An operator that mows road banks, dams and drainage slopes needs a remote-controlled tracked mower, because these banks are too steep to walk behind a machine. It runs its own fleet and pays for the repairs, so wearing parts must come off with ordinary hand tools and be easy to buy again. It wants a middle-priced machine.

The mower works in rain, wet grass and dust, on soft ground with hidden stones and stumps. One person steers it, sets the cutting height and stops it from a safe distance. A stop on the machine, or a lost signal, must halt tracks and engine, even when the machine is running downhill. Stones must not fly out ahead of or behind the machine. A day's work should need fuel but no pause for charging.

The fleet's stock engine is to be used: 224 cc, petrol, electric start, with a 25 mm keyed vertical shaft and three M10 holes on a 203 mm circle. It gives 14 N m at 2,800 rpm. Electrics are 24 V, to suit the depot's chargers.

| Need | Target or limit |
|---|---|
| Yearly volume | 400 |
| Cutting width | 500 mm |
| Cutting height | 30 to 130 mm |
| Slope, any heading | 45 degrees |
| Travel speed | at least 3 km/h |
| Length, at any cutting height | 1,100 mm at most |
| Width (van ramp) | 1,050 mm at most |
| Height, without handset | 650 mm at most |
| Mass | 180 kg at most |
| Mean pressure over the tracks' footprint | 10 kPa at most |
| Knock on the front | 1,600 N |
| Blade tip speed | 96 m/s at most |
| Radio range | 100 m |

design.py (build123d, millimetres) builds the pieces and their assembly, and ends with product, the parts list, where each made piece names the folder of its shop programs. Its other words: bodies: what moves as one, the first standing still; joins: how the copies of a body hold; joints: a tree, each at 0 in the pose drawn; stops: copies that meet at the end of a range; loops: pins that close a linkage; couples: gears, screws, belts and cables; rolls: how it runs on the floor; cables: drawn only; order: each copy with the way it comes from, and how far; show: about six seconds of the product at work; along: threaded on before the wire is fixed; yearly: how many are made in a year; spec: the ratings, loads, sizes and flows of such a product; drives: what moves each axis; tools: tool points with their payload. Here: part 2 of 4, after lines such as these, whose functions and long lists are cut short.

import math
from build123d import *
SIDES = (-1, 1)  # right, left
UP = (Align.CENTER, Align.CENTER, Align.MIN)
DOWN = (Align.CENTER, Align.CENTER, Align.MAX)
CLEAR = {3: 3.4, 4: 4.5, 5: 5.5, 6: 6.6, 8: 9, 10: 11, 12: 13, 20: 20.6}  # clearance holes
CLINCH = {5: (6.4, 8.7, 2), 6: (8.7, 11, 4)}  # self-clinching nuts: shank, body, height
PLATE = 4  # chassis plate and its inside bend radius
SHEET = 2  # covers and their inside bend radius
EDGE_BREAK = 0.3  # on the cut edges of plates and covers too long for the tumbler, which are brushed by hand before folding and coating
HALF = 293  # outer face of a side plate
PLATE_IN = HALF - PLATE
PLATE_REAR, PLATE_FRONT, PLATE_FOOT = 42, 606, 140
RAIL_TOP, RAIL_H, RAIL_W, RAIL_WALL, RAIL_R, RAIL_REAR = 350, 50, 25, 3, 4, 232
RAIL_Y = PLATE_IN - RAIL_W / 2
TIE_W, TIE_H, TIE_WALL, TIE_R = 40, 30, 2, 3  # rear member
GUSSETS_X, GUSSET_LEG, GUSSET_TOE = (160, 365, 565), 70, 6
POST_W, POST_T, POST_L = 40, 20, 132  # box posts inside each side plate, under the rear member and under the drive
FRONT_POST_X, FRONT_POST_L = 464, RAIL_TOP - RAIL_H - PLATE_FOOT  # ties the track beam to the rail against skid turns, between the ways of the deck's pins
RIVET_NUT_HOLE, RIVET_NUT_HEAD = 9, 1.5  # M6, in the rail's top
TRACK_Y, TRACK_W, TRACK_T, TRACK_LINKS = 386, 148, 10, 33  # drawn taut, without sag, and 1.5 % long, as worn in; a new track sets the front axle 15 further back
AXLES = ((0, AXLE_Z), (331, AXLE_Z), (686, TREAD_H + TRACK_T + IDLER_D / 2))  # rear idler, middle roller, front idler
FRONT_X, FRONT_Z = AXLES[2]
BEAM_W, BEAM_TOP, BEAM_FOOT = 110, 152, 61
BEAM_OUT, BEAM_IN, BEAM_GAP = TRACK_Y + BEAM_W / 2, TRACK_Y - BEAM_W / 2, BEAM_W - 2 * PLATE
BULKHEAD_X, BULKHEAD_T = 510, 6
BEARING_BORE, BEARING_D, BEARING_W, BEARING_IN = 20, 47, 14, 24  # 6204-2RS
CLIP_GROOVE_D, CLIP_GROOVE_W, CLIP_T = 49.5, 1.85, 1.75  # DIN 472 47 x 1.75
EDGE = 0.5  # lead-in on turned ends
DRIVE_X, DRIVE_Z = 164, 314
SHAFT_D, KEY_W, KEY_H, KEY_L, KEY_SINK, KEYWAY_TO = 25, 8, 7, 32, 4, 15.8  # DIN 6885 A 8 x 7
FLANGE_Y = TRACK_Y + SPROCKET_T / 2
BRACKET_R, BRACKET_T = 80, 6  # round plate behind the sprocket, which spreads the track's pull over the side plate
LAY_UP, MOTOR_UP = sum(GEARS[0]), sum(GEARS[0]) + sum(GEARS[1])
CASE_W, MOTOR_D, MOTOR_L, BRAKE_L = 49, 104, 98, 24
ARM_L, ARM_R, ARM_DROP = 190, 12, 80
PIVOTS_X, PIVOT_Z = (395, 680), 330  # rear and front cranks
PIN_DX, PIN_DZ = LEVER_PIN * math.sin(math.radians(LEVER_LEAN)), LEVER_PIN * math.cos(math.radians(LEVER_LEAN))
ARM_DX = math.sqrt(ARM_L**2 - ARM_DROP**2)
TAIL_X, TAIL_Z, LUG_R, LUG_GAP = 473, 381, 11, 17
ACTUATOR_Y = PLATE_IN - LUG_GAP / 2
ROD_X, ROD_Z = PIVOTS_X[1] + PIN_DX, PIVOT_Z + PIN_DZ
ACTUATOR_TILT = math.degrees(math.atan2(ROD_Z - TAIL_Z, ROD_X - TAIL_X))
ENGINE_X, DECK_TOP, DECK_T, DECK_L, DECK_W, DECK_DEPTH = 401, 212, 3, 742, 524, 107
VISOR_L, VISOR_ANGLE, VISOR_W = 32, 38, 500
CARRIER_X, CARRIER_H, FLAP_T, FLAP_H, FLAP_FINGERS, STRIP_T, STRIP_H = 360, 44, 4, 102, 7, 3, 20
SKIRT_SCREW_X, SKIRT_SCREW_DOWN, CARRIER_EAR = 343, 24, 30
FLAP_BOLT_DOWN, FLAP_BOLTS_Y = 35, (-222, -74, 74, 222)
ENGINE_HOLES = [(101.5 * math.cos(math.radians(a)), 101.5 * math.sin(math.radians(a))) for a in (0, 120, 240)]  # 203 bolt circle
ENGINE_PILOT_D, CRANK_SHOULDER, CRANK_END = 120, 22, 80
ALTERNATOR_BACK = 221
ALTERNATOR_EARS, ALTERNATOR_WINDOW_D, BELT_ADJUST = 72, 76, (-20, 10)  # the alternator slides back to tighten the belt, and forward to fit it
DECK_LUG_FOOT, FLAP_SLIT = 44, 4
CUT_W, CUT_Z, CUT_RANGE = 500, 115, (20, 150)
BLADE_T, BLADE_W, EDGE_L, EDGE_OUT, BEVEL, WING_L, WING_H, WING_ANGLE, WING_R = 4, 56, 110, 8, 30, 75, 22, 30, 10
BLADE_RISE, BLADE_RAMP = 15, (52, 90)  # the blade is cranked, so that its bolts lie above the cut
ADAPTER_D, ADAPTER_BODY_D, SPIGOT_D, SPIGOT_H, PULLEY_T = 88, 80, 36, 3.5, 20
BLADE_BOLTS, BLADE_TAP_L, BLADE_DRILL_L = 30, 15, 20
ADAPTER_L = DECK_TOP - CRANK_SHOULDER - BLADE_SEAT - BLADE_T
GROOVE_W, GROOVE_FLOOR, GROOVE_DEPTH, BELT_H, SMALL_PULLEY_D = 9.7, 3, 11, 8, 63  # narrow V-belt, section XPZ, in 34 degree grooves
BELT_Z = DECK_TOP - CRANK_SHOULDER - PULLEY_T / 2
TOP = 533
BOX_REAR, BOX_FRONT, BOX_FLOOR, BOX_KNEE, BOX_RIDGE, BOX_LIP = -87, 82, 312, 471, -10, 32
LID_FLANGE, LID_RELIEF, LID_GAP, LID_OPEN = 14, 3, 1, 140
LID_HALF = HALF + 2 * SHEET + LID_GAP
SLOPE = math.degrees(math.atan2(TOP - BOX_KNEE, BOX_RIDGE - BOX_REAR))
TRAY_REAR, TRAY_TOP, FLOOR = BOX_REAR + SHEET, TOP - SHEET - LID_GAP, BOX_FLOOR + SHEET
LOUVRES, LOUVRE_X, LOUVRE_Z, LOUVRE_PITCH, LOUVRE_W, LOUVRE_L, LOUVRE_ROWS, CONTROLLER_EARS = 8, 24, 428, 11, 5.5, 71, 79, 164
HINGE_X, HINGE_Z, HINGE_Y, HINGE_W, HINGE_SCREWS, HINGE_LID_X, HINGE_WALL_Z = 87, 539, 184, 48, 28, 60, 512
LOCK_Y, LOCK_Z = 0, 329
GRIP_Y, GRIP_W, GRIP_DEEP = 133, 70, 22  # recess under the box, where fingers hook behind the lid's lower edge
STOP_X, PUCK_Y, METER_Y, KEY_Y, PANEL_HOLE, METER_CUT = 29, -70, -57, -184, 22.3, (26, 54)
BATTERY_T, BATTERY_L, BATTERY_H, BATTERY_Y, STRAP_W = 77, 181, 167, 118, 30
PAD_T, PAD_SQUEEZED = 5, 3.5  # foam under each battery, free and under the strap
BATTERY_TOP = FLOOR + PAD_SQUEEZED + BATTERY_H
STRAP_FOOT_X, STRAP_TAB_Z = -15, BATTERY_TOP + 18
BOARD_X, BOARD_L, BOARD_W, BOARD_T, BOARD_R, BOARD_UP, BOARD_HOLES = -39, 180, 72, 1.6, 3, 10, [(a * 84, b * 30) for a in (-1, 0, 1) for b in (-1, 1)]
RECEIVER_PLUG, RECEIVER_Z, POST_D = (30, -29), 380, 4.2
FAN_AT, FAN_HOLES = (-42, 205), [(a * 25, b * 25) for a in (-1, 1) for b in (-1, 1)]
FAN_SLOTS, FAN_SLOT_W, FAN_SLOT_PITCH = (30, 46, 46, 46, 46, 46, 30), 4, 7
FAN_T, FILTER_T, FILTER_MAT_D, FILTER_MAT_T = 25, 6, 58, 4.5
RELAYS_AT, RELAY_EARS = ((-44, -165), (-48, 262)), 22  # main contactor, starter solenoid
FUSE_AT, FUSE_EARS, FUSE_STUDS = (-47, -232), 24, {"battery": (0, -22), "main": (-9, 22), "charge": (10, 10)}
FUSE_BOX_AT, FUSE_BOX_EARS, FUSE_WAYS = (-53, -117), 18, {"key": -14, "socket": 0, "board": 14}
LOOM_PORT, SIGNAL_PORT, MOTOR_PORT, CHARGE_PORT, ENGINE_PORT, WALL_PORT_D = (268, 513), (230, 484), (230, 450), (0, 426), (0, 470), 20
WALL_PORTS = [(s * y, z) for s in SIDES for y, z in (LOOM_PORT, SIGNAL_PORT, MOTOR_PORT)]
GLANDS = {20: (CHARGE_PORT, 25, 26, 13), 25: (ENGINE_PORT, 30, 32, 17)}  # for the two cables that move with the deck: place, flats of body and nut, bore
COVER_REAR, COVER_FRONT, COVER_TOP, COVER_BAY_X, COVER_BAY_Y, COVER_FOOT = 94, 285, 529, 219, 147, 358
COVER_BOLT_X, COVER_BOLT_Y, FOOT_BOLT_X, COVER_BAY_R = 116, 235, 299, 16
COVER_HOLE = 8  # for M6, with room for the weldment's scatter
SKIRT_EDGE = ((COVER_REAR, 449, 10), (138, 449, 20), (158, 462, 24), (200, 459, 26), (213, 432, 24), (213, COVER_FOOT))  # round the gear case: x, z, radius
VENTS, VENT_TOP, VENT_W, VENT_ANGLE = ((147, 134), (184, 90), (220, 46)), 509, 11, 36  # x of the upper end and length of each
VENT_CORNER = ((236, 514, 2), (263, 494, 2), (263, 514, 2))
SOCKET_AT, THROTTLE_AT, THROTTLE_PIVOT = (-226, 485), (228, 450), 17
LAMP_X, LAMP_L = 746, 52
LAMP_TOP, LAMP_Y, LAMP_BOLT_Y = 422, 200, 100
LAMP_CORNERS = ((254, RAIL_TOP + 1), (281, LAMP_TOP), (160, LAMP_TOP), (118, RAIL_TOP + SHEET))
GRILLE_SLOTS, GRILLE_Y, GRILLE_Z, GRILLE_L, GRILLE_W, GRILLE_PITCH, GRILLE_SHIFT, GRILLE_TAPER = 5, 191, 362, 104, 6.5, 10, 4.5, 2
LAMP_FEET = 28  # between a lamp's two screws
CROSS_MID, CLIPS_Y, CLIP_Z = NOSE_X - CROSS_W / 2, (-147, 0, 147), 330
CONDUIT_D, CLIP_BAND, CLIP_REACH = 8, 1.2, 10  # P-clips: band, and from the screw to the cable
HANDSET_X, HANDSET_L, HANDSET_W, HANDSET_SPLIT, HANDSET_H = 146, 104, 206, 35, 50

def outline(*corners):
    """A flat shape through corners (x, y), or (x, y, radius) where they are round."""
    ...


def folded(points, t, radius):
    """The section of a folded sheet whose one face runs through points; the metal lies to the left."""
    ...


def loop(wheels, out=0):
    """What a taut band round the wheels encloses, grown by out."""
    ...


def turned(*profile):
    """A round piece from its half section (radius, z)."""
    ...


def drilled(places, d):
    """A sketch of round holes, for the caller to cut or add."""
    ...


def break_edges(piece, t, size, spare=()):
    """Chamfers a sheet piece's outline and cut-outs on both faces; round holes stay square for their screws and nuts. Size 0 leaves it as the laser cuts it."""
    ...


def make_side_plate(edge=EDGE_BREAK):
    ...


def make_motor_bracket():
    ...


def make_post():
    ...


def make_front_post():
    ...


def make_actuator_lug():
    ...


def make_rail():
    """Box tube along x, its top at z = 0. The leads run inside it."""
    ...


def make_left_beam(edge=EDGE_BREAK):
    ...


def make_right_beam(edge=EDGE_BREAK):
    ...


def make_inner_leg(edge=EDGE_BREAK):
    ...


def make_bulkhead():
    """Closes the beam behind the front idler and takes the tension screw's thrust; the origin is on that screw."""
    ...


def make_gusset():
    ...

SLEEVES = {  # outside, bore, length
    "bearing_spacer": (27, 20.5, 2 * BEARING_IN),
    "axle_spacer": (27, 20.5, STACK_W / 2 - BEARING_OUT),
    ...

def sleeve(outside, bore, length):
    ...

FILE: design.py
def make_flap():
    wide, top = DECK_W - 2 * DECK_T - 4, FLAP_BOLT_DOWN - 10
    slit = FLAP_H - top - STRIP_H / 2 - 2
    with BuildPart() as flap:
        with BuildSketch():
            with Locations((0, top - FLAP_H / 2)):
                Rectangle(wide, FLAP_H)
            with Locations((0, top - FLAP_H)):
                with GridLocations(wide / FLAP_FINGERS, 0, FLAP_FINGERS - 1, 1):
                    SlotOverall(2 * slit, FLAP_SLIT, rotation=90, mode=Mode.SUBTRACT)
            add(drilled([(y, 0) for y in FLAP_BOLTS_Y], CLEAR[6]), mode=Mode.SUBTRACT)
        extrude(amount=FLAP_T)
    return flap.part


def make_flap_strip(edge=EDGE_BREAK):
    with BuildPart() as strip:
        with BuildSketch():
            RectangleRounded(VISOR_W, STRIP_H, 3)
            add(drilled([(y, 0) for y in FLAP_BOLTS_Y], CLEAR[6]), mode=Mode.SUBTRACT)
        extrude(amount=STRIP_T)
        break_edges(strip, STRIP_T, edge)
    return strip.part


def v_groove(d, z):
    """Corners of a groove for an XPZ belt in a pulley's half section, from below."""
    return (d / 2, z - GROOVE_W / 2), (d / 2 - GROOVE_DEPTH, z - GROOVE_FLOOR / 2), (d / 2 - GROOVE_DEPTH, z + GROOVE_FLOOR / 2), (d / 2, z + GROOVE_W / 2)


def make_blade_adapter():
    """Keyed on the crankshaft, with the alternator's driving pulley; its body passes through the belt cover, and the blade lies under z = 0."""
    bore, rim, body, neck = SHAFT_D / 2, ADAPTER_D / 2, ADAPTER_BODY_D / 2, ADAPTER_L - PULLEY_T
    with BuildPart() as adapter:
        add(turned((bore, -SPIGOT_H), (SPIGOT_D / 2 - EDGE, -SPIGOT_H), (SPIGOT_D / 2, EDGE - SPIGOT_H), (SPIGOT_D / 2, 0), (body - EDGE, 0), (body, EDGE), (body, neck), (rim, neck),
                   *v_groove(ADAPTER_D, ADAPTER_L - PULLEY_T / 2), (rim, ADAPTER_L - EDGE), (rim - EDGE, ADAPTER_L), (bore + EDGE, ADAPTER_L), (bore, ADAPTER_L - EDGE)))
        Box(KEYWAY_TO, KEY_W, 3 * ADAPTER_L, align=(Align.MIN, Align.CENTER, Align.CENTER), mode=Mode.SUBTRACT)
        with Locations(*[(0, s * BLADE_BOLTS) for s in SIDES]):
            Cylinder(8 / 2, BLADE_TAP_L, align=UP, mode=Mode.SUBTRACT)
            Cylinder(6.8 / 2, BLADE_DRILL_L, align=UP, mode=Mode.SUBTRACT)
    return adapter.part


BLADE_EDGE_Y, EDGE_LAND = -BLADE_W / 2 - EDGE_OUT, 0.4
WING_Y, WING_CORNER_R, NECK_Y, NECK_R = 22, 8, 5, 12  # a wing grows out of the blade by a wide radius, ahead of its bend


def blade_blank():
    """The blade as cut and bent, along x; it turns clockwise, seen from above."""
    tip, back, root, foot = CUT_W / 2 - 2, BLADE_W / 2, CUT_W / 2 - 2 - WING_L, NECK_Y + NECK_R + 1
    wing_tip = (WING_Y + WING_H * math.cos(math.radians(WING_ANGLE)), WING_H * math.sin(math.radians(WING_ANGLE)))
    with BuildPart() as wing:
        with BuildSketch(Plane.YZ.offset(root)):
            add(folded([(0, 0), (WING_Y, 0), wing_tip], BLADE_T, WING_R))
        extrude(amount=WING_L)
        fillet(wing.edges().filter_by(lambda edge: abs(edge.length - BLADE_T) < 0.01).group_by(Axis.Y)[-1], WING_CORNER_R)
    with BuildPart() as blade:
        with BuildSketch(Plane.XZ):
            half = [(BLADE_RAMP[0], BLADE_RISE), (BLADE_RAMP[1], 0), (tip, 0)]
            add(folded([*[(-x, z) for x, z in half[::-1]], *half], BLADE_T, WING_R))
        extrude(amount=BLADE_W, both=True)
        with BuildSketch():
            half = [(tip - EDGE_L - 14, -back, 20), (tip - EDGE_L, BLADE_EDGE_Y), (tip, BLADE_EDGE_Y), (tip, foot), (root, foot), (root, NECK_Y, NECK_R), (root - 22, NECK_Y, 20), (root - 66, back, 20)]
            add(outline(*half, *[(-c[0], -c[1], *c[2:]) for c in half]))
            Circle(SPIGOT_D / 2 + 0.15, mode=Mode.SUBTRACT)
            add(drilled([(s * BLADE_BOLTS, 0) for s in SIDES], CLEAR[8]), mode=Mode.SUBTRACT)
        extrude(amount=BLADE_RISE + BLADE_T, mode=Mode.INTERSECT)
        with PolarLocations(0, 2):
            add(wing.part)
    return blade.part


def make_blade():
    run = BLADE_T / math.tan(math.radians(BEVEL))
    with BuildPart() as blade:
        add(blade_blank())
        for end in (Plane.YZ, Plane((0, 0, 0), (0, -1, 0), (-1, 0, 0))):
            with BuildSketch(end):
                add(outline((BLADE_EDGE_Y, EDGE_LAND), (BLADE_EDGE_Y + run, EDGE_LAND + BLADE_T), (BLADE_EDGE_Y, EDGE_LAND + BLADE_T)))
            extrude(amount=CUT_W / 2, mode=Mode.SUBTRACT)
    return blade.part


def make_blade_washer():
    return sleeve(*SLEEVES["blade_washer"])


def make_belt():
    wheels = [(0, 0, ADAPTER_D / 2), (-ALTERNATOR_BACK, 0, SMALL_PULLEY_D / 2)]
    narrow = GROOVE_W - (GROOVE_W - GROOVE_FLOOR) * BELT_H / GROOVE_DEPTH
    with BuildPart() as belt:
        with BuildSketch(Plane.XZ):
            with Locations((ADAPTER_D / 2, 0)):
                add(outline((0, -GROOVE_W / 2), (0, GROOVE_W / 2), (-BELT_H, narrow / 2), (-BELT_H, -narrow / 2)))
        sweep(path=loop(wheels).wire())
    return belt.part


def make_alternator():
    with BuildPart() as body:
        with BuildSketch():
            add(loop([(0, -ALTERNATOR_EARS, 12), (0, 0, 50)]))
            add(loop([(0, ALTERNATOR_EARS, 12), (0, 0, 50)]))
            add(drilled([(0, s * ALTERNATOR_EARS) for s in SIDES], 8), mode=Mode.SUBTRACT)
        extrude(amount=14)
        add(turned((0, 0), (48, 0), (48, 16), (57, 24), (57, 100, 8), (0, 100)))
        with Locations((0, 0, 100)):
            Cylinder(20, 14, align=UP)  # regulator
            with PolarLocations(40, 10):
                Box(14, 8, 8, mode=Mode.SUBTRACT)
            with Locations((4, -29)):
                Cylinder(4, 14, align=UP)  # output stud
        with Locations((0, 0, 30)):
            Cylinder(40, 50, align=UP, mode=Mode.SUBTRACT)
        Cylinder(8.55, 90, align=UP, mode=Mode.SUBTRACT)
    return body.part


def make_alternator_rotor():
    z, rim = BELT_Z - DECK_TOP, SMALL_PULLEY_D / 2
    return turned((0, z - 14), (10, z - 14), (10, z - 8), (rim, z - 8), *v_groove(SMALL_PULLEY_D, z), (rim, z + 8), (8.5, z + 8), (8.5, 30.2), (39, 30.2), (39, 79.8), (8.5, 79.8), (8.5, 89), (0, 89))


SHROUD_Z = 152  # top of the crankcase
RECOIL_Z, RECOIL_LUGS_R = 230, 98  # the recoil housing's flange has six lugs, and a screw in every other one
OUTLET_AT, OUTLET_DROP = (225, -108, 92), 35  # the silencer's deflector turns the gas down, under the front member and over the deck's visor


def make_engine_block():
    """Sump flange, crankcase, finned cylinder and rocker cover, oil filler, and the necks to silencer and air cleaner."""
    with BuildPart() as block:
        add(turned((0, -12), (ENGINE_PILOT_D / 2 - 1, -12), (ENGINE_PILOT_D / 2, -11), (ENGINE_PILOT_D / 2, 0), (94, 0), (94, 40), (88, 46), (88, SHROUD_Z), (0, SHROUD_Z)))
        with BuildSketch():
            add(drilled(ENGINE_HOLES, 28))
        extrude(amount=26)
        with Locations((140, 26, 96)):
            Box(130, 64, 72)
            with GridLocations(11, 0, 10, 1):
                Box(3.5, 100, 100)
        with BuildSketch(Plane.YZ.offset(205)):
            with Locations((30, 96)):
                RectangleRounded(74, 70, 14)
        extrude(amount=34, taper=6)
        with BuildSketch(Plane.YZ.offset(205)):  # the rocker cover's rim and its four bolts
            with Locations((30, 96)):
                RectangleRounded(86, 82, 8)
        extrude(amount=3)
        with BuildSketch(Plane.YZ.offset(208)):
            with Locations((30, 96)):
                with GridLocations(75, 71, 2, 2):
                    RegularPolygon(4, 6, major_radius=False)
        extrude(amount=5)
        with Locations((170, -40, 100)):
            Box(30, 72, 30)
        with Locations((170, 70, 118)):
            Box(34, 36, 30)
        with BuildSketch(Plane.XY.offset(50)):
            add(loop([(-38, -122, 12), (-20, -60, 16)]))
        extrude(amount=24)
        with Locations((0, 0, 20)):
            Cylinder(60, 100, align=UP, mode=Mode.SUBTRACT)
        with Locations((0, 0, -12)):
            Cylinder(15.05, 152, align=UP, mode=Mode.SUBTRACT)
        with BuildSketch():
            add(drilled(ENGINE_HOLES, 10))
        extrude(amount=22, mode=Mode.SUBTRACT)
    return block.part


def make_crankshaft():
    r, end = SHAFT_D / 2 - 0.01, -CRANK_END
    with BuildPart() as shaft:
        add(turned((5, end), (r - 1, end), (r, end + 1), (r, -CRANK_SHOULDER), (15, -CRANK_SHOULDER), (15, 20.2), (52, 20.2), (52, 45), (15, 45), (15, 95), (52, 95), (52, 119.8),
                   (15, 119.8), (15, 138), (0, 138), (0, end + 36), (5, end + 36)))
        with BuildSketch(Plane.YZ.offset(SHAFT_D / 2 - KEY_SINK)):
            with Locations((0, -(CRANK_END + CRANK_SHOULDER) / 2)):
                SlotOverall(KEY_L, KEY_W, rotation=90)
        extrude(amount=KEY_H, mode=Mode.SUBTRACT)
    return shaft.part


def recoil_housing():
    """A cone with six bays of windows between its lugs; its top has three fields of parallel slots round the badge."""
    with BuildSketch() as field:
        with GridLocations(0, 9, 1, 13):
            Rectangle(140, 4.5)
        Circle(64, mode=Mode.INTERSECT)
        Circle(36, mode=Mode.SUBTRACT)
        Polygon((6, 0), (66, -104), (66, 104), align=None, mode=Mode.INTERSECT)
    with BuildPart() as recoil:
        add(turned((0, 205), (93, 205), (93, RECOIL_Z), (86, RECOIL_Z), (73, 266, 5), (68, 269), (0, 269)))
        with Locations((0, 0, RECOIL_Z)):
            with PolarLocations(RECOIL_LUGS_R, 6):
                Cylinder(9, 12, align=DOWN)
                Cylinder(3, 10, align=DOWN, mode=Mode.SUBTRACT)
        for up in (6, 13, 20, 27):
            with Locations((0, 0, RECOIL_Z + up)):
                with PolarLocations(0, 6, start_angle=30):
                    with PolarLocations(90 - 0.37 * up, 4, start_angle=-16.5, angular_range=44):
                        Box(20, 12, 4.5, mode=Mode.SUBTRACT)
        with BuildSketch(Plane.XY.offset(269)):
            with PolarLocations(0, 3):
                add(field.sketch)
        extrude(amount=-6, mode=Mode.SUBTRACT)
        with Locations((0, 0, 269)):
            Cylinder(31, 3)
    return recoil.part


def make_engine_shroud():
    """Blower cover with its raised panel, chevron ribs and side vents, the recoil housing and the pull handle."""
    rows = ((-100, 66, 212, 12), (-75, 96, 220, 15), (-10, 105, 224, 17), (60, 102, 222, 20), (135, 89, 213, 22), (200, 75, 200, 21), (232, 64, 188, 17))  # x, half width, top, corner
    with BuildPart() as cowl:
        for x, half, top, r in rows:
            with BuildSketch(Plane.YZ.offset(x)):
                add(outline((-half, SHROUD_Z), (half, SHROUD_Z), (half - 4, top, r), (4 - half, top, r)))
        loft()

    def raised(high, *shapes):
        with BuildPart() as relief:
            with BuildSketch(Plane.XY.offset(175)):
                for corners in shapes:
                    add(outline(*corners))
            extrude(amount=60)
            add(Pos(0, 0, high) * cowl.part, mode=Mode.INTERSECT)
        return relief.part

    with BuildPart() as shroud:
        add(cowl.part)
        add(raised(2, ((40, -76), (222, -36), (222, 36), (40, 76))))
        add(raised(5, *[((x, -half), (x + 52, -5), (x + 52, 5), (x, half), (x + 34, 0)) for x, half in ((104, 44), (146, 34))]))
        with BuildSketch(Plane.XY.offset(206)):
            with Locations((88, 0)):
                with GridLocations(12, 164, 3, 2):
                    SlotOverall(15, 5, rotation=90)
        extrude(amount=20, mode=Mode.SUBTRACT)
        with Locations((0, 0, RECOIL_Z)):
            with PolarLocations(RECOIL_LUGS_R, 6):
                Cylinder(3, 10, align=DOWN, mode=Mode.SUBTRACT)
        add(recoil_housing())
        with Locations((22, -106, SHROUD_Z)):
            add(turned((0, 0), (30, 0), (30, 16), (10, 46, 6), (0, 46)))  # over the starter's pinion
        with BuildSketch(Plane.XY.offset(243)):
            add(loop([(-45, -58, 10), (-100, -72, 6)]))
            add(loop([(-108, -100, 8), (-98, -44, 8)]))
        extrude(amount=15)
    return shroud.part


def make_governor():
    """Bracket and lever on the crankcase's left, where the throttle wire ends."""
    with BuildPart() as governor:
        with BuildSketch(Plane.XY.offset(136)):
            add(outline((-56, 50), (46, 50), (46, 116, 6), (0, 116), (0, 138, 4), (-24, 138, 4), (-24, 104), (-44, 104), (-44, 146, 3), (-56, 146, 3)))
            Circle(88, mode=Mode.SUBTRACT)
        extrude(amount=2)
        with BuildSketch(Plane.XZ.offset(-132)):
            add(loop([(-66, 146, 4), (-12, 143, 7)]))
        extrude(amount=-2)
    return governor.part


def make_fuel_tank():
    with BuildPart() as tank:
        with BuildSketch(Plane.XY.offset(120)):
            add(outline((-146, -132, 34), (-76, -132, 14), (-76, -104), (-100, -104), (-100, 104), (-76, 104), (-76, 132, 14), (-146, 132, 34)))
        extrude(amount=96)
        with Locations((-100, 0, 120)):
            Box(12, 40, 26, align=(Align.MIN, Align.CENTER, Align.MIN))
        with BuildSketch(Plane.XY.offset(216)):
            with Locations((-114, 101)):
                Circle(26)
                with PolarLocations(29, 8):
                    Circle(5, mode=Mode.SUBTRACT)
        extrude(amount=20)
        with Locations((-114, 101, 236)):
            Cylinder(15, 2, align=DOWN, mode=Mode.SUBTRACT)
    return tank.part


def make_air_cleaner():
    with BuildPart() as cleaner:
        with BuildSketch(Plane.XY.offset(133)):
            add(loop([(104, 138, 34), (188, 124, 36)]))
        extrude(amount=80)
        fillet(cleaner.edges().group_by(Axis.Z)[-1], 12)
        with BuildSketch(Plane.XY.offset(104)):
            add(loop([(104, 138, 36), (188, 124, 36)]))
        extrude(amount=29)
        with BuildSketch(Plane.XY.offset(133)):  # rim at the seam of cover and base
            add(loop([(104, 138, 37.5), (188, 124, 38.5)]))
        extrude(amount=4)
        with BuildSketch(Plane.XY.offset(213)):
            with Locations((142, 132)):
                Circle(17)
                with PolarLocations(20, 6):
                    Circle(5, mode=Mode.SUBTRACT)
        extrude(amount=14)
        with Locations((170, 88, 118)):
            Box(30, 20, 26, align=(Align.CENTER, Align.MIN, Align.CENTER))
    return cleaner.part


def make_silencer():
    """With its deflector, an elbow on a three-cornered flange."""
    screws = ((-26, 12), (26, 12), (0, -26))
    with BuildPart() as silencer:
        with Locations((162, -111, 100)):
            Box(126, 70, 92)
        fillet(silencer.edges(), 14)
        flange = Plane(OUTLET_AT, (0, 1, 0), (1, 0, 0))
        with BuildSketch(flange):
            add(loop([(*screws[2], 8), (*screws[1], 8), (0, 0, 21), (*screws[0], 8)]))
            Circle(21)
        extrude(amount=3)
        with BuildSketch(flange.offset(3)):
            with Locations(*screws):
                RegularPolygon(4, 6, major_radius=False)
        extrude(amount=3.5)
        with BuildLine(Plane(OUTLET_AT, (1, 0, 0), (0, -1, 0))) as elbow:
            JernArc((0, 0), (1, 0), 40, -OUTLET_DROP)
        with BuildSketch(flange):
            Circle(16)
        sweep(path=elbow.line)
        with BuildSketch(flange):
            Circle(14)
        sweep(path=elbow.line, mode=Mode.SUBTRACT)
    return silencer.part


def make_starter():
    with BuildPart() as starter:
        with Locations((22, -114, 62)):
            Cylinder(27, SHROUD_Z - 62, align=UP)
        with Locations((0, -88, 90)):
            Box(20, 22, 40, align=(Align.CENTER, Align.MAX, Align.MIN))
    return starter.part


def make_dipstick():
    with BuildPart() as dipstick:
        Cylinder(9, 112, align=UP)
        with BuildSketch(Plane.XY.offset(110)):
            Circle(17)
            with PolarLocations(18, 12):
                Circle(2.5, mode=Mode.SUBTRACT)
        extrude(amount=14)
    return dipstick.part


# ---------------------------------------------------------------- control box
FAN_SCREWS = [(FAN_AT[0] + x, FAN_AT[1] + y) for x, y in FAN_HOLES]
FLOOR_SCREWS = [(x + s * RELAY_EARS, y) for x, y in RELAYS_AT for s in SIDES] + [(x + s * ears, y) for (x, y), ears in ((FUSE_AT, FUSE_EARS), (FUSE_BOX_AT, FUSE_BOX_EARS)) for s in SIDES]
FLOOR_SCREWS += [(STRAP_FOOT_X, s * BATTERY_Y) for s in SIDES]
WALL_SCREWS = [(s * BATTERY_Y, STRAP_TAB_Z) for s in SIDES]
HINGE_SCREWS_Y = [s * HINGE_Y + k * HINGE_SCREWS / 2 for s in SIDES for k in SIDES]
BOARD_POSTS = [(BOARD_X - y, x) for x, y in BOARD_HOLES]
SLOPE_PLANE = Plane(((BOX_REAR + BOX_RIDGE) / 2 + 4 * math.cos(math.radians(SLOPE)), 0, (BOX_KNEE + TOP) / 2 + 4 * math.sin(math.radians(SLOPE)))).rotated((0, -SLOPE, 0))


def make_box_tray(edge=EDGE_BREAK):
    """Floor, front wall and rear lip."""
    with BuildPart() as tray:
        with BuildSketch(Plane.XZ):
            add(folded([(TRAY_REAR, BOX_FLOOR + BOX_LIP), (TRAY_REAR, BOX_FLOOR), (BOX_FRONT, BOX_FLOOR), (BOX_FRONT, TRAY_TOP)], SHEET, SHEET))
        extrude(amount=HALF, both=True)
        with BuildSketch(Plane.XY.offset(BOX_FLOOR)):
            add(drilled(FLOOR_SCREWS, CLINCH[5][0]))
            add(drilled(FAN_SCREWS, CLEAR[4]))
            add(drilled(BOARD_POSTS, POST_D))
            for k, length in enumerate(FAN_SLOTS, -(len(FAN_SLOTS) // 2)):
                with Locations((FAN_AT[0], FAN_AT[1] + FAN_SLOT_PITCH * k)):
                    SlotOverall(length, FAN_SLOT_W)
        extrude(amount=SHEET, mode=Mode.SUBTRACT)
        with BuildSketch(Plane.YZ.offset(BOX_FRONT)):
            add(drilled(WALL_PORTS, WALL_PORT_D))
            for d, (place, *_) in GLANDS.items():
                add(drilled([place], d + 0.3))
            add(drilled(WALL_SCREWS + [(y, HINGE_WALL_Z) for y in HINGE_SCREWS_Y], CLINCH[5][0]))
        extrude(amount=-SHEET, mode=Mode.SUBTRACT)
        with BuildSketch(Plane.YZ.offset(TRAY_REAR)):
            add(drilled([(LOCK_Y, LOCK_Z)], CLINCH[6][0]))
        extrude(amount=SHEET, mode=Mode.SUBTRACT)
        with Locations((TRAY_REAR, GRIP_Y, BOX_FLOOR)):
            Box(2 * GRIP_DEEP, GRIP_W, 2 * GRIP_DEEP, mode=Mode.SUBTRACT)
        break_edges(tray, SHEET, edge)
    return tray.part


def make_grip_pocket():
    """Closes the tray's recess: a front wall with two ends and a top. It stands on the origin, at the middle of the recess's front edge."""
    deep, half, relief = GRIP_DEEP - SHEET, GRIP_W / 2, SHEET + 1
    with BuildPart() as pocket:
        with BuildSketch():
            add(folded([(-deep, -half - SHEET), (SHEET, -half - SHEET), (SHEET, half + SHEET), (-deep, half + SHEET)], SHEET, SHEET))
        extrude(amount=deep)
        with Locations((0, 0, deep)):
            Box(2 * relief, 2 * GRIP_W, 2 * relief, mode=Mode.SUBTRACT)
        with Locations(Location((-deep, 0, 0), (0, 45, 0))):
            Box(relief, 2 * GRIP_W, relief, mode=Mode.SUBTRACT)  # clears the tray's bend
        with BuildSketch(Plane.XZ):
            add(folded([(SHEET, 0), (SHEET, deep + SHEET), (-deep, deep + SHEET)], SHEET, SHEET))
        extrude(amount=half - relief, both=True)
        with Locations((-deep, 0, deep)):
            Box(deep - relief, GRIP_W - 0.6, SHEET, align=(Align.MIN, Align.CENTER, Align.MIN))
    return pocket.part


def make_box_end():
    with BuildPart() as end:
        with BuildSketch():
            add(outline((TRAY_REAR + 1, BOX_FLOOR), (BOX_FRONT, BOX_FLOOR), (BOX_FRONT, TRAY_TOP), (BOX_RIDGE + 1, TRAY_TOP, 4), (TRAY_REAR + 1, BOX_KNEE - 1.5, 4)))
            with Locations((LOUVRE_X, LOUVRE_Z)):
                with GridLocations(LOUVRE_PITCH, LOUVRE_ROWS, LOUVRES, 2):
                    SlotOverall(LOUVRE_L, LOUVRE_W, rotation=90, mode=Mode.SUBTRACT)
                with GridLocations(0, CONTROLLER_EARS, 1, 2):
                    Circle(CLEAR[5] / 2, mode=Mode.SUBTRACT)
        extrude(amount=SHEET)
    return end.part


def make_lid(edge=EDGE_BREAK):
    """Top, sloping panel and rear wall in one, each with a flange at both ends."""
    corners = [(BOX_FRONT - 1, TOP), (BOX_RIDGE, TOP), (BOX_REAR, BOX_KNEE), (BOX_REAR, BOX_FLOOR)]
    half = LID_HALF - 2 * SHEET
    with BuildPart() as lid:
        with BuildSketch(Plane.XZ):
            add(folded(corners, SHEET, SHEET))
        extrude(amount=half, both=True)
        for k, (a, b) in enumerate(zip(corners, corners[1:])):
            way = Vector(b[0] - a[0], 0, b[1] - a[1])
            first, last = LID_RELIEF * (k > 0), LID_RELIEF * (k < 2)  # the flanges stop short of the two main bends
            start = Vector(a[0], 0, a[1]) + way.normalized() * first
            with BuildSketch(Plane(start, (0, 1, 0), way)):
                add(folded([(-LID_HALF, LID_FLANGE), (-LID_HALF, 0), (LID_HALF, 0), (LID_HALF, LID_FLANGE)], SHEET, SHEET))
            extrude(amount=way.length - first - last)
        for corner, lean in zip(corners[1:3], (SLOPE / 2, 45 + SLOPE / 2)):  # mitres between the flanges
            with Locations(*[Location((corner[0], s * LID_HALF, corner[1]), (0, -lean, 0)) for s in SIDES]):
                Box(0.8, 4 * SHEET, 4 * LID_FLANGE, mode=Mode.SUBTRACT)
        with BuildSketch(Plane.XY.offset(TOP)):
            add(drilled([(STOP_X, 0)], PANEL_HOLE))
            add(drilled([(STOP_X, PUCK_Y)], 12.3))
            add(drilled([(HINGE_LID_X, y) for y in HINGE_SCREWS_Y], CLEAR[5]))
        extrude(amount=-SHEET, mode=Mode.SUBTRACT)
        with BuildSketch(SLOPE_PLANE):
            add(drilled([(0, KEY_Y)], PANEL_HOLE))
            with Locations((0, METER_Y)):
                Rectangle(*METER_CUT)
        extrude(amount=SHEET + 1, both=True, mode=Mode.SUBTRACT)
        with BuildSketch(Plane.YZ.offset(BOX_REAR)):
            add(drilled([(LOCK_Y, LOCK_Z)], COVER_HOLE))
        extrude(amount=SHEET, mode=Mode.SUBTRACT)
        break_edges(lid, SHEET, edge, spare=[e for e in lid.edges() if abs(abs(e.center().Y) - half) < 0.001])  # all but the floors of the corner reliefs
    return lid.part


def make_hinge_fixed_leaf():
    """The pin is the y axis; this leaf hangs down the box's front wall, and its lugs stop the open lid past its centre."""
    wall = BOX_FRONT - HINGE_X
    with BuildPart() as leaf:
        with BuildSketch(Plane.XZ):
            Circle(5)
            add(outline((wall, HINGE_WALL_Z - HINGE_Z - 9), (wall + 4, HINGE_WALL_Z - HINGE_Z - 9), (wall + 4, -6), (3, -3), (0, 0), (-1, -4), (wall, -9)))
            with Locations(Location((0, 0), 180 - LID_OPEN)):
                add(outline((0, -1), (0, -5), (10, -5, 2), (10, -1)))
        extrude(amount=HINGE_W / 2, both=True)
        Box(14, HINGE_W / 2 + 0.4, 14, mode=Mode.SUBTRACT)
        Cylinder(2, HINGE_W, rotation=(90, 0, 0))
        with BuildSketch(Plane.YZ):
            add(drilled([(s * HINGE_SCREWS / 2, HINGE_WALL_Z - HINGE_Z) for s in SIDES], CLEAR[5]))
        extrude(amount=wall, mode=Mode.SUBTRACT)
    return leaf.part


def make_hinge_lid_leaf():
    foot = TOP - HINGE_Z
    with BuildPart() as leaf:
        with BuildSketch(Plane.XY.offset(foot)):
            add(outline((-44, -HINGE_W / 2, 4), (-6, -HINGE_W / 2), (-6, HINGE_W / 2), (-44, HINGE_W / 2, 4)))
        extrude(amount=7)
        with BuildSketch(Plane.XZ):
            Circle(5)
            add(outline((-8, -4), (0, -4), (0, 1), (-8, 1)))
            Circle(2.05, mode=Mode.SUBTRACT)
        extrude(amount=HINGE_W / 4, both=True)
        with BuildSketch(Plane.XY.offset(foot)):
            add(drilled([(HINGE_LID_X - HINGE_X, s * HINGE_SCREWS / 2) for s in SIDES], 5))
        extrude(amount=6.5, mode=Mode.SUBTRACT)
    return leaf.part


def make_battery():
    with BuildPart() as battery:
        with BuildSketch():
            RectangleRounded(BATTERY_T, BATTERY_L, 4)
        extrude(amount=BATTERY_H)
        fillet(battery.edges().group_by(Axis.Z)[-1], 2)
        with Locations(*[(-18, s * 76, BATTERY_H) for s in SIDES]):
            Cylinder(6, 6, align=UP)
    return battery.part


def make_battery_stop():
    with BuildPart() as stop:
        with BuildSketch():
            add(outline((-25, 0), (25, 0), (25, 20, 5), (-25, 20, 5)))
        extrude(amount=SHEET)
    return stop.part


def make_battery_pad():
    with BuildPart() as pad:
        with BuildSketch():
            RectangleRounded(BATTERY_T - 8, BATTERY_L - 8, 4)
        extrude(amount=PAD_T)
    return pad.part


def make_battery_strap():
    wall, back = BOX_FRONT - SHEET, BOX_FRONT - SHEET - BATTERY_T
    with BuildPart() as strap:
        with BuildSketch(Plane.XZ):
            add(folded([(STRAP_FOOT_X - 9, FLOOR), (back, FLOOR), (back, BATTERY_TOP), (wall, BATTERY_TOP), (wall, STRAP_TAB_Z + 9)], SHEET, SHEET))
        extrude(amount=STRAP_W / 2, both=True)
        with Locations((STRAP_FOOT_X, 0, FLOOR)):
            Cylinder(CLEAR[5] / 2, 3 * SHEET, mode=Mode.SUBTRACT)
        with Locations((wall, 0, STRAP_TAB_Z)):
            Cylinder(CLEAR[5] / 2, 3 * SHEET, rotation=(0, 90, 0), mode=Mode.SUBTRACT)
    return strap.part


def make_controller():
    """Finned case whose two ears lie on the box's end at z = 0, behind the louvres."""
    with BuildPart() as controller:
        with Locations((0, 0, -7)):
            Box(82, 140, 33, align=DOWN)
        with GridLocations(LOUVRE_PITCH, 0, LOUVRES - 1, 1):
            Box(3, 140, 7, align=DOWN)
        with BuildSketch():
            SlotCenterToCenter(CONTROLLER_EARS, 16, rotation=90)
            with GridLocations(0, CONTROLLER_EARS, 1, 2):
                Circle(5 / 2, mode=Mode.SUBTRACT)
        extrude(amount=-8)
    return controller.part


def make_control_board():
    with BuildPart() as board:
        with BuildSketch():
            RectangleRounded(BOARD_L, BOARD_W, BOARD_R)
            add(drilled(BOARD_HOLES, 3.2), mode=Mode.SUBTRACT)
        extrude(amount=BOARD_T)
    return board.part


def make_solenoid():
    """Coil can on a foot, with two terminal studs."""
    with BuildPart() as solenoid:
        with BuildSketch():
            SlotCenterToCenter(2 * RELAY_EARS, 14)
            add(drilled([(s * RELAY_EARS, 0) for s in SIDES], CLEAR[5]), mode=Mode.SUBTRACT)
        extrude(amount=2)
        Cylinder(15, 44, align=UP)
        with Locations((0, 0, 44)):
            Box(30, 42, 14, align=UP)
        with Locations(*[(0, s * 12, 58) for s in SIDES]):
            Cylinder(3, 14, align=UP)
            Cylinder(5.5, 5, align=UP)
    return solenoid.part


def make_fuse_holder():
    """Two bolt-down fuses on one battery stud."""
    with BuildPart() as holder:
        with BuildSketch():
            SlotCenterToCenter(2 * FUSE_EARS, 14)
            add(drilled([(s * FUSE_EARS, 0) for s in SIDES], CLEAR[5]), mode=Mode.SUBTRACT)
        extrude(amount=2)
        Box(34, 62, 22, align=UP)
        with Locations(*[(x, y, 22) for x, y in FUSE_STUDS.values()]):
            Cylinder(4, 8, align=UP)
    return holder.part


def make_fuse_box():
    """Three blade fuses, each with a tab at both ends."""
    with BuildPart() as box:
        with BuildSketch():
            SlotCenterToCenter(2 * FUSE_BOX_EARS, 12)
            add(drilled([(s * FUSE_BOX_EARS, 0) for s in SIDES], CLEAR[5]), mode=Mode.SUBTRACT)
        extrude(amount=2)
        Box(24, 44, 18, align=UP)
        with Locations(*[(0, y, 18) for y in FUSE_WAYS.values()]):
            Box(11, 4, 8, align=UP)
            with GridLocations(18, 0, 2, 1):
                Box(0.8, 6.3, 8, align=UP)
    return box.part


def make_receiver():
    with BuildPart() as receiver:
        Box(26, 46, 15, align=UP)
        fillet(receiver.edges().filter_by(Axis.Z), 3)
    return receiver.part


def make_fan_frame():
    with BuildPart() as frame:
        with BuildSketch():
            RectangleRounded(60, 60, 4)
            Circle(28.5, mode=Mode.SUBTRACT)
            add(drilled(FAN_HOLES, 4.3), mode=Mode.SUBTRACT)
        extrude(amount=FAN_T)
        Cylinder(15.5, 3, align=UP)
        with PolarLocations(22, 3):
            Box(15, 3, 3, align=UP)
    return frame.part


def make_fan_rotor():
    with BuildPart() as rotor:
        with Locations((0, 0, 3)):
            Cylinder(15.5, 20, align=UP)
        with Locations((0, 0, 13)):
            with PolarLocations(20, 7):
                Box(13, 1.2, 18, rotation=(45, 0, 0))
    return rotor.part


def make_filter_frame():
    """A grille that holds the mat against the floor, which is z = 0."""
    with BuildPart() as frame:
        with BuildSketch():
            RectangleRounded(64, 64, 5)
            add(drilled(FAN_HOLES, CLEAR[4]), mode=Mode.SUBTRACT)
        extrude(amount=FILTER_T)
        Cylinder(FILTER_MAT_D / 2, FILTER_MAT_T, align=UP, mode=Mode.SUBTRACT)
        with BuildSketch():
            Circle(FILTER_MAT_D / 2 - 1)
            with GridLocations(11, 0, 4, 1):
                Rectangle(1.5, FILTER_MAT_D, mode=Mode.SUBTRACT)
        extrude(amount=FILTER_T, mode=Mode.SUBTRACT)
    return frame.part


def make_filter_mat():
    with BuildPart() as mat:
        Cylinder(FILTER_MAT_D / 2, FILTER_MAT_T, align=UP)
    return mat.part


def make_stop_body():
    """Panel face at z = 0; the block with its two contacts lies behind."""
    with BuildPart() as body:
        add(turned((6.05, 8), (14.75, 8), (14.75, 0), (11, 0), (11, -16), (0, -16), (0, -7), (6.05, -7)))
        with Locations((0, 0, -16)):
            Box(18, 12, 30, align=DOWN)
    return body.part


def make_stop_head():
    return turned((0, -3), (6, -3), (6, 12), (16, 12), (19.5, 16), (19.5, 25, 3), (0, 26))


def make_stop_disc():
    return turned((11.15, 0), (30, 0), (30, 1), (11.15, 1))


def make_panel_nut():
    return turned((11, 0), (14.5, 0), (14.5, 6), (11, 6))


def make_key_switch_body():
    with BuildPart() as body:
        add(turned((9.05, 11), (15, 11, 2), (15, 0), (11, 0), (11, -16), (0, -16), (0, 2), (9.05, 2)))
        with Locations((0, 0, -16)):
            Box(18, 12, 26, align=DOWN)
    return body.part


def make_key_switch_knob():
    with BuildPart() as knob:
        with Locations((0, 0, 2)):
            Cylinder(9, 11, align=UP)
        with Locations((0, 0, 13)):
            Box(20, 7, 15, align=UP)
        fillet(knob.edges().group_by(Axis.Z)[-1], 2)
    return knob.part


def make_aerial():
    return turned((0, 18), (23, 18, 4), (23, 0), (6, 0), (6, -12), (0, -12))

def make_meter():
    """Snaps into its cut-out by a barb on each long side."""
    high, wide = METER_CUT
    with BuildPart() as meter:
        with BuildSketch():
            RectangleRounded(high + 5, wide + 5, 2)
        extrude(amount=2.5)
        with Locations((2, 0, 2.5)):
            Box(13, 38, 1, mode=Mode.SUBTRACT)
        Box(high - 0.3, wide - 0.3, 16, align=DOWN)
        with BuildSketch(Plane.XZ):
            add(outline((-high / 2 - 0.5, -SHEET), (high / 2 + 0.5, -SHEET), (high / 2 - 1, -9), (1 - high / 2, -9)))
        extrude(amount=6, both=True)
        with Locations(*[(s * (high / 2 - 2.2), 0, -16) for s in SIDES]):
            Box(2, 14, 15, align=UP, mode=Mode.SUBTRACT)
    return meter.part


def make_lid_screw():
    return turned((0, 7), (7, 7, 2), (7, 0), (3, 0), (3, -10), (0, -10))


# ---------------------------------------------------------------- drive cover and lamps
def make_drive_cover(edge=EDGE_BREAK):
    """Top plate with a slotted skirt over each gear case, and two front walls that stand on the rails."""
    bend = 2 * SHEET
    skirt_end, wall_end, wall_start = COVER_FRONT - bend - 1, HALF - bend - 1, COVER_BAY_Y
    with BuildPart() as cover:
        with BuildSketch(Plane.YZ.offset(COVER_REAR)):
            add(folded([(HALF, COVER_FOOT), (HALF, COVER_TOP), (0, COVER_TOP)], SHEET, SHEET))
        extrude(amount=skirt_end - COVER_REAR)
        with BuildSketch(Plane.XZ):
            add(outline((COVER_REAR, COVER_TOP), *SKIRT_EDGE, (skirt_end, COVER_FOOT), (skirt_end, COVER_TOP)))
            for x, length in VENTS:
                with Locations(Location((x, VENT_TOP), -VENT_ANGLE)):
                    with Locations((length / 2, 0)):
                        SlotCenterToCenter(length, VENT_W, mode=Mode.SUBTRACT)
            add(outline(*VENT_CORNER), mode=Mode.SUBTRACT)
        extrude(amount=-HALF, mode=Mode.INTERSECT)
        with BuildSketch(Plane.XZ.offset(-wall_start)):
            add(folded([(COVER_FRONT, COVER_FOOT), (COVER_FRONT, COVER_TOP), (skirt_end, COVER_TOP)], SHEET, SHEET))
        extrude(amount=wall_start - wall_end)
        with BuildSketch(Plane.XZ.offset(-RAIL_Y)):
            add(folded([(COVER_FRONT - SHEET, COVER_FOOT), (COVER_FRONT - SHEET, RAIL_TOP + RIVET_NUT_HEAD), (FOOT_BOLT_X + 11, RAIL_TOP + RIVET_NUT_HEAD)], SHEET, SHEET))
        extrude(amount=wall_end - RAIL_Y, both=True)
        with BuildSketch(Plane.XY.offset(COVER_TOP)):
            add(outline((COVER_BAY_X, -1), (COVER_FRONT, -1), (COVER_FRONT, COVER_BAY_Y), (COVER_BAY_X, COVER_BAY_Y, COVER_BAY_R)))
            add(drilled([(COVER_BOLT_X, COVER_BOLT_Y)], COVER_HOLE))
        extrude(amount=-SHEET, mode=Mode.SUBTRACT)
        with Locations((FOOT_BOLT_X, RAIL_Y, RAIL_TOP)):
            Cylinder(COVER_HOLE / 2, 2 * SHEET, align=UP, mode=Mode.SUBTRACT)
        mirror(about=Plane.XZ)
        with BuildSketch(Plane.YZ.offset(COVER_FRONT)):
            with Locations(SOCKET_AT):
                RectangleRounded(24, 14, 3)
            add(drilled(FRONT_SCREWS, CLEAR[4]))
        extrude(amount=-SHEET, mode=Mode.SUBTRACT)
        break_edges(cover, SHEET, edge)
    return cover.part


FRONT_SCREWS = [(SOCKET_AT[0] + s * 19, SOCKET_AT[1]) for s in SIDES] + [(THROTTLE_AT[0], THROTTLE_AT[1] + s * 22) for s in SIDES]


def make_cover_bracket():
    """Welded on the box's front wall, under the cover; its corner is the origin."""
    reach = COVER_BOLT_X - BOX_FRONT
    with BuildPart() as bracket:
        with BuildSketch(Plane.XZ):
            add(folded([(reach + 12, 0), (0, 0), (0, -26)], PLATE, PLATE))
        extrude(amount=12, both=True)
        with Locations((reach, 0, 0)):
            Hole(CLINCH[6][0] / 2)
    return bracket.part


def make_charge_socket():
    with BuildPart() as socket:
        with BuildSketch():
            SlotCenterToCenter(38, 14)
            RectangleRounded(30, 24, 5)
            add(drilled([(s * 19, 0) for s in SIDES], 4), mode=Mode.SUBTRACT)
        extrude(amount=6)
        with BuildSketch(Plane.XY.offset(6)):
            RectangleRounded(26, 20, 4)
        extrude(amount=5)
        with BuildSketch():
            RectangleRounded(23.5, 13.5, 3)
        extrude(amount=-16)
    return socket.part


def make_throttle_bracket():
    with BuildPart() as bracket:
        with BuildSketch():
            RectangleRounded(22, 58, 3)
            add(drilled([(0, s * 22) for s in SIDES], 4), mode=Mode.SUBTRACT)
        extrude(amount=6)
        with BuildSketch(Plane.YZ.offset(1.5)):
            add(outline((-16, 6), (16, 6), (10, 28, 8), (-10, 28, 8)))
        extrude(amount=3)
    return bracket.part


def make_throttle_lever():
    with BuildPart() as lever_arm:
        with BuildSketch(Plane.YZ.offset(-1.5)):
            add(loop([(0, THROTTLE_PIVOT, 8), (-22, 54, 4)]))
        extrude(amount=3)
        with Locations((0, -24, 58)):
            Box(42, 16, 16)
        fillet(lever_arm.edges().filter_by(Axis.X).filter_by(lambda e: e.length > 40), 6)
    return lever_arm.part


def make_lamp_bar(edge=EDGE_BREAK):
    """One strip, folded into the two lamp housings and the flat between them."""
    with BuildPart() as bar:
        with BuildSketch(Plane.YZ):
            add(folded([*LAMP_CORNERS, *[(-y, z) for y, z in LAMP_CORNERS[::-1]]], SHEET, SHEET))
        extrude(amount=LAMP_L)
        with Locations(*[(CROSS_MID - LAMP_X, s * LAMP_BOLT_Y, RAIL_TOP) for s in SIDES]):
            Cylinder(CLEAR[10] / 2, 3 * SHEET, mode=Mode.SUBTRACT)
        break_edges(bar, SHEET, edge)
    return bar.part


def make_lamp_grille():
    a, b, c, d = LAMP_CORNERS
    with BuildPart() as grille:
        with BuildSketch():
            add(outline((a[0], d[1]), (*b, 4), (*c, 4), d))
            for k in range(GRILLE_SLOTS):
                with Locations((GRILLE_Y + GRILLE_SHIFT * k, GRILLE_Z + GRILLE_PITCH * k)):
                    SlotOverall(GRILLE_L - GRILLE_TAPER * k, GRILLE_W, mode=Mode.SUBTRACT)
        extrude(amount=SHEET)
    return grille.part


def make_lamp_body():
    """LED lamp that shines along x; its foot stands on the origin."""
    with BuildPart() as lamp:
        with BuildSketch(Plane.YZ.offset(-10)):
            with Locations((0, 33)):
                RectangleRounded(84, 40, 8)
        extrude(amount=39.5)
        for depth, size in ((2, (78, 34, 6)), (4, (74, 30, 4))):  # the lens's seat behind the bezel
            with BuildSketch(Plane.YZ.offset(26)):
                with Locations((0, 33)):
                    RectangleRounded(*size)
            extrude(amount=depth, mode=Mode.SUBTRACT)
        with Locations((-10, 0, 33)):
            with GridLocations(0, 8, 1, 9):
                Box(10, 3, 40, mode=Mode.SUBTRACT)
        with Locations((-7, 0, 33)):
            Box(12, 13, 9)  # two-way socket
        Box(20, LAMP_FEET + 18, 14, align=UP)
        with GridLocations(0, LAMP_FEET, 1, 2):
            Cylinder(6 / 2, 12, align=UP, mode=Mode.SUBTRACT)
    return lamp.part


def make_lamp_lens():
    with BuildPart() as lens:
        with BuildSketch():
            RectangleRounded(78, 34, 6)
        extrude(amount=2)
        with Locations((0, 0, 2)):
            with GridLocations(12, 14, 6, 2):
                Cone(5.5, 3, 2, align=UP)
    return lens.part


def make_grommet(hole, bore, outside, panel):
    """Pushed in from one side: a cone leads its lip through the hole."""
    r = hole / 2  # it is slit, to go round leads that are laid with their plugs on; drawn closed
    return turned((bore / 2, 2, 0.5), (outside / 2, 2, 1), (outside / 2, 0), (r, 0), (r, -panel), (r + 0.8, -panel), (r - 0.6, -panel - 4), (bore / 2, -panel - 4))


def make_gland(d):
    """With its sealing ring and dome nut; the panel's face is z = 0."""
    _, flats, _, bore = GLANDS[d]
    r, dome = d / 2, flats / 2 - 0.5
    with BuildPart() as gland:
        add(turned((0, -9), (r - 0.7, -9), (r, -8.3), (r, 0), (flats / 2, 0), (flats / 2, 1), (r + 0.6, 1), (r + 0.6, 17), (dome, 17), (dome, flats + 1, 4), (0, flats + 1)))
        for z, high in ((1, 5.5), (7.5, 10)):
            with Locations((0, 0, z)):
                add(hexagon(flats, high))
        Hole(bore / 2)
    return gland.part


def make_gland_nut(d):
    with BuildPart() as nut:
        add(hexagon(GLANDS[d][2], 6))
        Hole(d / 2)
    return nut.part


def make_loom_clip(d, wide, screw):
    """Nylon P-clip for a cable of d, which runs along x; its screw is the z axis."""
    middle = CLIP_REACH + d / 2
    with BuildPart() as clip:
        with BuildSketch(Plane.YZ):
            add(outline((-6, 0), (middle, 0), (middle, 2 * CLIP_BAND), (-6, 2 * CLIP_BAND)))
            with Locations((middle, d / 2 + CLIP_BAND)):
                Circle(d / 2 + CLIP_BAND + 0.05)
                Circle(d / 2, mode=Mode.SUBTRACT)
            Rectangle(4 * middle, d, align=(Align.CENTER, Align.MAX), mode=Mode.SUBTRACT)
        extrude(amount=wide / 2, both=True)
        Hole(CLEAR[screw] / 2)
    return clip.part


# ---------------------------------------------------------------- handset: it lies face up on the origin
def make_handset_base():
    with BuildPart() as base:
        with BuildSketch():
            RectangleRounded(HANDSET_L, HANDSET_W, 18)
        extrude(amount=HANDSET_SPLIT)
        chamfer(base.edges().group_by(Axis.Z)[0], 9)
    return base.part


def make_handset_face():
    with BuildPart() as face:
        with BuildSketch(Plane.XY.offset(HANDSET_SPLIT)):
            RectangleRounded(HANDSET_L, HANDSET_W, 18)
        extrude(amount=HANDSET_H - HANDSET_SPLIT)
        fillet(face.edges().group_by(Axis.Z)[-1], 5)
        with BuildSketch(Plane.XY.offset(HANDSET_H)):
            add(drilled([(-4, s * 70) for s in SIDES], 42))
            Rectangle(42, 66)
        extrude(amount=-5, mode=Mode.SUBTRACT)
    return face.part


def make_handset_screen():
    with BuildPart() as screen:
        Box(41.6, 65.6, 4, align=UP)
    return screen.part


def make_handset_stick():
    return turned((0, 0), (20.8, 0), (20.8, 3), (9, 6), (2, 7), (2, 16), (4, 16), (4, 28, 1), (0, 28))


def make_handset_toggle():
    return turned((0, 0), (4, 0), (4, 3), (2.5, 3), (2.5, 7), (1.2, 7), (1.7, 17), (0, 17))


def make_handset_knob():
    return turned((0, 0), (7, 0), (6, 13, 1), (0, 13))


def make_handset_button():
    return turned((0, 0), (3, 0), (3, 2.5, 1), (0, 2.5))


def make_handset_guard():
    with BuildPart() as guard:
        with BuildLine() as path:
            FilletPolyline((-38, 0, 0), (-38, 0, 10), (-52, 25, 36), (52, 25, 36), (38, 0, 10), (38, 0, 0), radius=9)
        with BuildSketch():
            with Locations((-38, 0)):
                Circle(4)
        sweep(path=path.line)
    return guard.part


# ---------------------------------------------------------------- standard parts
HEX = {4: (7, 2.8, 3.2), 5: (8, 3.5, 4.7), 6: (10, 4, 5.2), 8: (13, 5.3, 6.8), 10: (16, 6.4, 8.4), 12: (18, 7.5, 10.8), 20: (30, 12.5, 18)}  # flats, head, nut
FLANGED = {5: (8, 5.4, 11.8), 6: (10, 6.6, 14.2), 8: (13, 8.1, 18), 10: (15, 9.2, 22.3)}  # flats, head, flange


def hexagon(flats, high):
    with BuildPart() as piece:
        with BuildSketch():
            RegularPolygon(flats / 2, 6, major_radius=False)
        extrude(amount=high)
        Cone(0.48 * flats + 1.73 * high, 0.48 * flats, high, align=UP, mode=Mode.INTERSECT)
    return piece.part


def shank(d, length):
    return turned((0, 0), (d / 2, 0), (d / 2, 0.6 - length), (d / 2 - 0.6, -length), (0, -length))


def make_hex_bolt(d, length):
    with BuildPart() as bolt:
        add(hexagon(*HEX[d][:2]))
        add(shank(d, length))
    return bolt.part


def make_flange_bolt(d, length):
    flats, head, flange = FLANGED[d]
    with BuildPart() as bolt:
        add(hexagon(flats, head))
        add(turned((0, 0), (flange / 2, 0), (flange / 2, 0.15 * d), (0.45 * flats, 0.3 * d), (0, 0.3 * d)))
        add(shank(d, length))
    return bolt.part


def make_pan_screw(d, length):
    head, high = {3: (5.6, 2.4), 4: (8, 3.1), 5: (9.5, 3.7)}[d]
    with BuildPart() as screw:
        add(turned((0, 0), (head / 2, 0), (head / 2, high, 0.55 * high), (0, high)))
        add(shank(d, length))
        with Locations((0, 0, high)):
            with PolarLocations(0, 2, angular_range=180):
                Box(0.5 * head, 0.12 * head, high, mode=Mode.SUBTRACT)
    return screw.part


def make_button_screw(d, length):
    """ISO 7380."""
    head, high = 1.75 * d, 0.55 * d
    with BuildPart() as screw:
        add(turned((0, 0), (head / 2, 0), (head / 2, high, 0.85 * high), (0, high)))
        add(shank(d, length))
        with BuildSketch(Plane.XY.offset(high)):
            RegularPolygon(d / 3, 6, major_radius=False)
        extrude(amount=-d / 3, mode=Mode.SUBTRACT)
    return screw.part


def make_nut(d, high, has_insert=False):
    flats = HEX[d][0]
    with BuildPart() as nut:
        add(hexagon(flats, high))
        if has_insert:
            with Locations((0, 0, high)):
                Cone(0.47 * flats, 0.4 * flats, max(0.3 * d, 1.8), align=UP)
        Hole(d / 2)
    return nut.part


def make_lock_nut(d):
    return make_nut(d, HEX[d][2], True)


def ring(bore, outside, thick):
    return turned((bore / 2, 0), (outside / 2, 0), (outside / 2, thick), (bore / 2, thick))


def make_clinch_nut(d):
    hole, body, high = CLINCH[d]
    return turned((d / 2, -0.9), (hole / 2, -0.9), (hole / 2, 0), (body / 2, 0), (body / 2, high), (d / 2, high))


def make_rivet_nut():
    """M6 with a flat head, as set: its neck is folded to a collar under the rail's wall."""
    r, wall = RIVET_NUT_HOLE / 2, -RAIL_WALL
    return turned((3.6, RIVET_NUT_HEAD), (6.5, RIVET_NUT_HEAD), (6.5, 0), (r, 0), (r, wall), (6.1, wall), (6.1, wall - 1.6), (r, wall - 1.6), (r, -11.2), (3, -11.2), (3, -4.7), (3.6, -4.7))


AXLE_BOLT_L, AXLE_THREAD_L = 140, 52


def make_axle_bolt():
    """ISO 4014 M20: its plain shank carries the bearings."""
    plain = AXLE_THREAD_L - AXLE_BOLT_L
    with BuildPart() as bolt:
        add(hexagon(*HEX[20][:2]))
        add(turned((0, 0), (9.99, 0), (9.99, plain), (10, plain), (10, 1.5 - AXLE_BOLT_L), (8.5, -AXLE_BOLT_L), (0, -AXLE_BOLT_L)))
    return bolt.part


def make_circlip():
    outer, lug, back, hole, gap = CLIP_GROOVE_D / 2, 6.4, 4.4, 2.5, 7.3
    reach, across = outer - lug + hole, gap / 2 + hole
    turn = math.asin(across / reach)
    with BuildPart() as clip:
        with BuildSketch() as flat:
            Circle(outer + back)
            with Locations((0, -0.2 * back)):
                Circle(outer - 0.8 * back, mode=Mode.SUBTRACT)
            with Locations(Location((0, 0, 0), (0, 0, math.degrees(turn)))):
                with Locations((-gap / 4, -outer)):
                    Rectangle(2 * hole + gap / 2, 2 * lug)
            mirror(about=Plane.YZ)
            Circle(outer, mode=Mode.INTERSECT)
            Rectangle(gap, 2 * outer, align=(Align.CENTER, Align.MAX), mode=Mode.SUBTRACT)
            fillet(flat.vertices(), 0.2 * back)
            with Locations(*[(s * across, -reach * math.cos(turn)) for s in SIDES]):
                Circle(hole / 2, mode=Mode.SUBTRACT)
        extrude(amount=CLIP_T)
    return clip.part


def make_bearing_inner():
    return ring(BEARING_BORE, 28.6, BEARING_W)


def make_bearing_outer():
    return turned((14.4, 0.3), (19.5, 0.3), (19.5, 0), (BEARING_D / 2, 0), (BEARING_D / 2, BEARING_W), (19.5, BEARING_W), (19.5, BEARING_W - 0.3), (14.4, BEARING_W - 0.3))


# ---------------------------------------------------------------- places
def facing(at, way):
    """A place whose z points along way; its y is up where z lies level."""
    across = (1, 0, 0) if way[2] else (-way[1], way[0], 0)
    return Location(Plane(at, across, way))


def outward(x, y, z, s):
    return facing((x, s * y, z), (0, s, 0))


def inward(x, y, z, s):
    return facing((x, s * y, z), (0, -s, 0))


def upright(y, s, t, x=0, z=0):
    """For a plate drawn in side view: it stands on side s, from y to y + t."""
    return Location(Plane((x, s * y + t * (s > 0), z), (1, 0, 0), (0, -1, 0)))


X, Y, Z = (1, 0, 0), (0, 1, 0), (0, 0, 1)
BACK, UNDER = (-1, 0, 0), (0, 0, -1)
WHEELS = [(x, z, s) for s in SIDES for x, z in AXLES]
FIXED_WHEELS, FRONT_WHEELS = [w for w in WHEELS if w[0] != FRONT_X], [w for w in WHEELS if w[0] == FRONT_X]
PIVOTS = [(x, s) for s in SIDES for x in PIVOTS_X]
DECK_PIN_Z = PIVOT_Z - ARM_DROP
DECK_PINS = [(x - ARM_DX, DECK_PIN_Z, s) for x, s in PIVOTS]
LINK_PINS = [(x + PIN_DX, ROD_Z, s) for x, s in PIVOTS]


def wheel_ends(wheels, y):
    """Both ends of each wheel, y from its middle and facing away from it: the outer end first."""
    return [facing((x, s * (TRACK_Y + k * y), z), (0, s * k, 0)) for x, z, s in wheels for k in (1, -1)]


if __name__ == "__main__":
    def many(piece, places):
        return [place * piece for place in places]

    drives = [outward(DRIVE_X, PLATE_IN, DRIVE_Z, s) for s in SIDES]
    motors = [drive * Pos(0, MOTOR_UP, -CASE_W) for drive in drives]
    hubs = [outward(DRIVE_X, FLANGE_Y, DRIVE_Z, s) for s in SIDES]
    actuators = [Pos(TAIL_X, s * ACTUATOR_Y, TAIL_Z) * Rot(0, -ACTUATOR_TILT, 0) for s in SIDES]
    deck = Pos(ENGINE_X, 0, DECK_TOP)
    flaps = [facing((ENGINE_X + k * CARRIER_X, 0, DECK_TOP - FLAP_BOLT_DOWN), (k, 0, 0)) for k in SIDES]
    skirt_screws = [deck * outward(k * SKIRT_SCREW_X, DECK_W / 2, -SKIRT_SCREW_DOWN, s) for k in SIDES for s in SIDES]
    hinges = [Pos(HINGE_X, s * HINGE_Y, HINGE_Z) for s in SIDES]
    controllers = [outward(LOUVRE_X, HALF, LOUVRE_Z, s) for s in SIDES]
    key_switch = Location(SLOPE_PLANE) * Pos(0, KEY_Y, 0)
    handset = Pos(HANDSET_X, 0, COVER_TOP)
    keyed = Location(Plane((SHAFT_D / 2 - KEY_SINK, 0, 0), Z, X))

    assembly = Compound(children=[
        *many(make_side_plate(), [upright(PLATE_IN, s, PLATE) for s in SIDES]),  # Side plate
        *many(make_rail(), [Pos(0, s * RAIL_Y, RAIL_TOP) for s in SIDES]),  # Rail
        Pos() * make_right_beam(),  # Right track beam-1
        Pos() * make_left_beam(),  # Left track beam-1
        *many(make_inner_leg(), [upright(BEAM_IN, s, PLATE) for s in SIDES]),  # Beam inner leg
        *many(make_bulkhead(), [facing((BULKHEAD_X, s * TRACK_Y, FRONT_Z), X) for s in SIDES]),  # Bulkhead
        *many(make_gusset(), [facing((x - s * PLATE / 2, s * HALF, BEAM_TOP), (s, 0, 0)) for s in SIDES for x in GUSSETS_X]),  # Gusset
        *many(make_motor_bracket(), [upright(HALF, s, BRACKET_T, DRIVE_X, DRIVE_Z) for s in SIDES]),  # Motor bracket
        *many(make_post(), [Pos(x, s * (PLATE_IN - POST_T / 2), z) for s in SIDES for x, z in ((BOX_FRONT - TIE_W / 2, BOX_FLOOR - TIE_H - POST_L), (DRIVE_X, PLATE_FOOT))]),  # Post
        *many(make_front_post(), [Pos(FRONT_POST_X, s * (PLATE_IN - POST_T / 2), PLATE_FOOT) for s in SIDES]),  # Front post
        *many(make_rivet_nut(), [Pos(FOOT_BOLT_X, s * RAIL_Y, RAIL_TOP) for s in SIDES]),  # Rivet nut
        *many(make_actuator_lug(), [upright(PLATE_IN - LUG_GAP - PLATE, s, PLATE, TAIL_X, RAIL_TOP) for s in SIDES]),  # Actuator lug
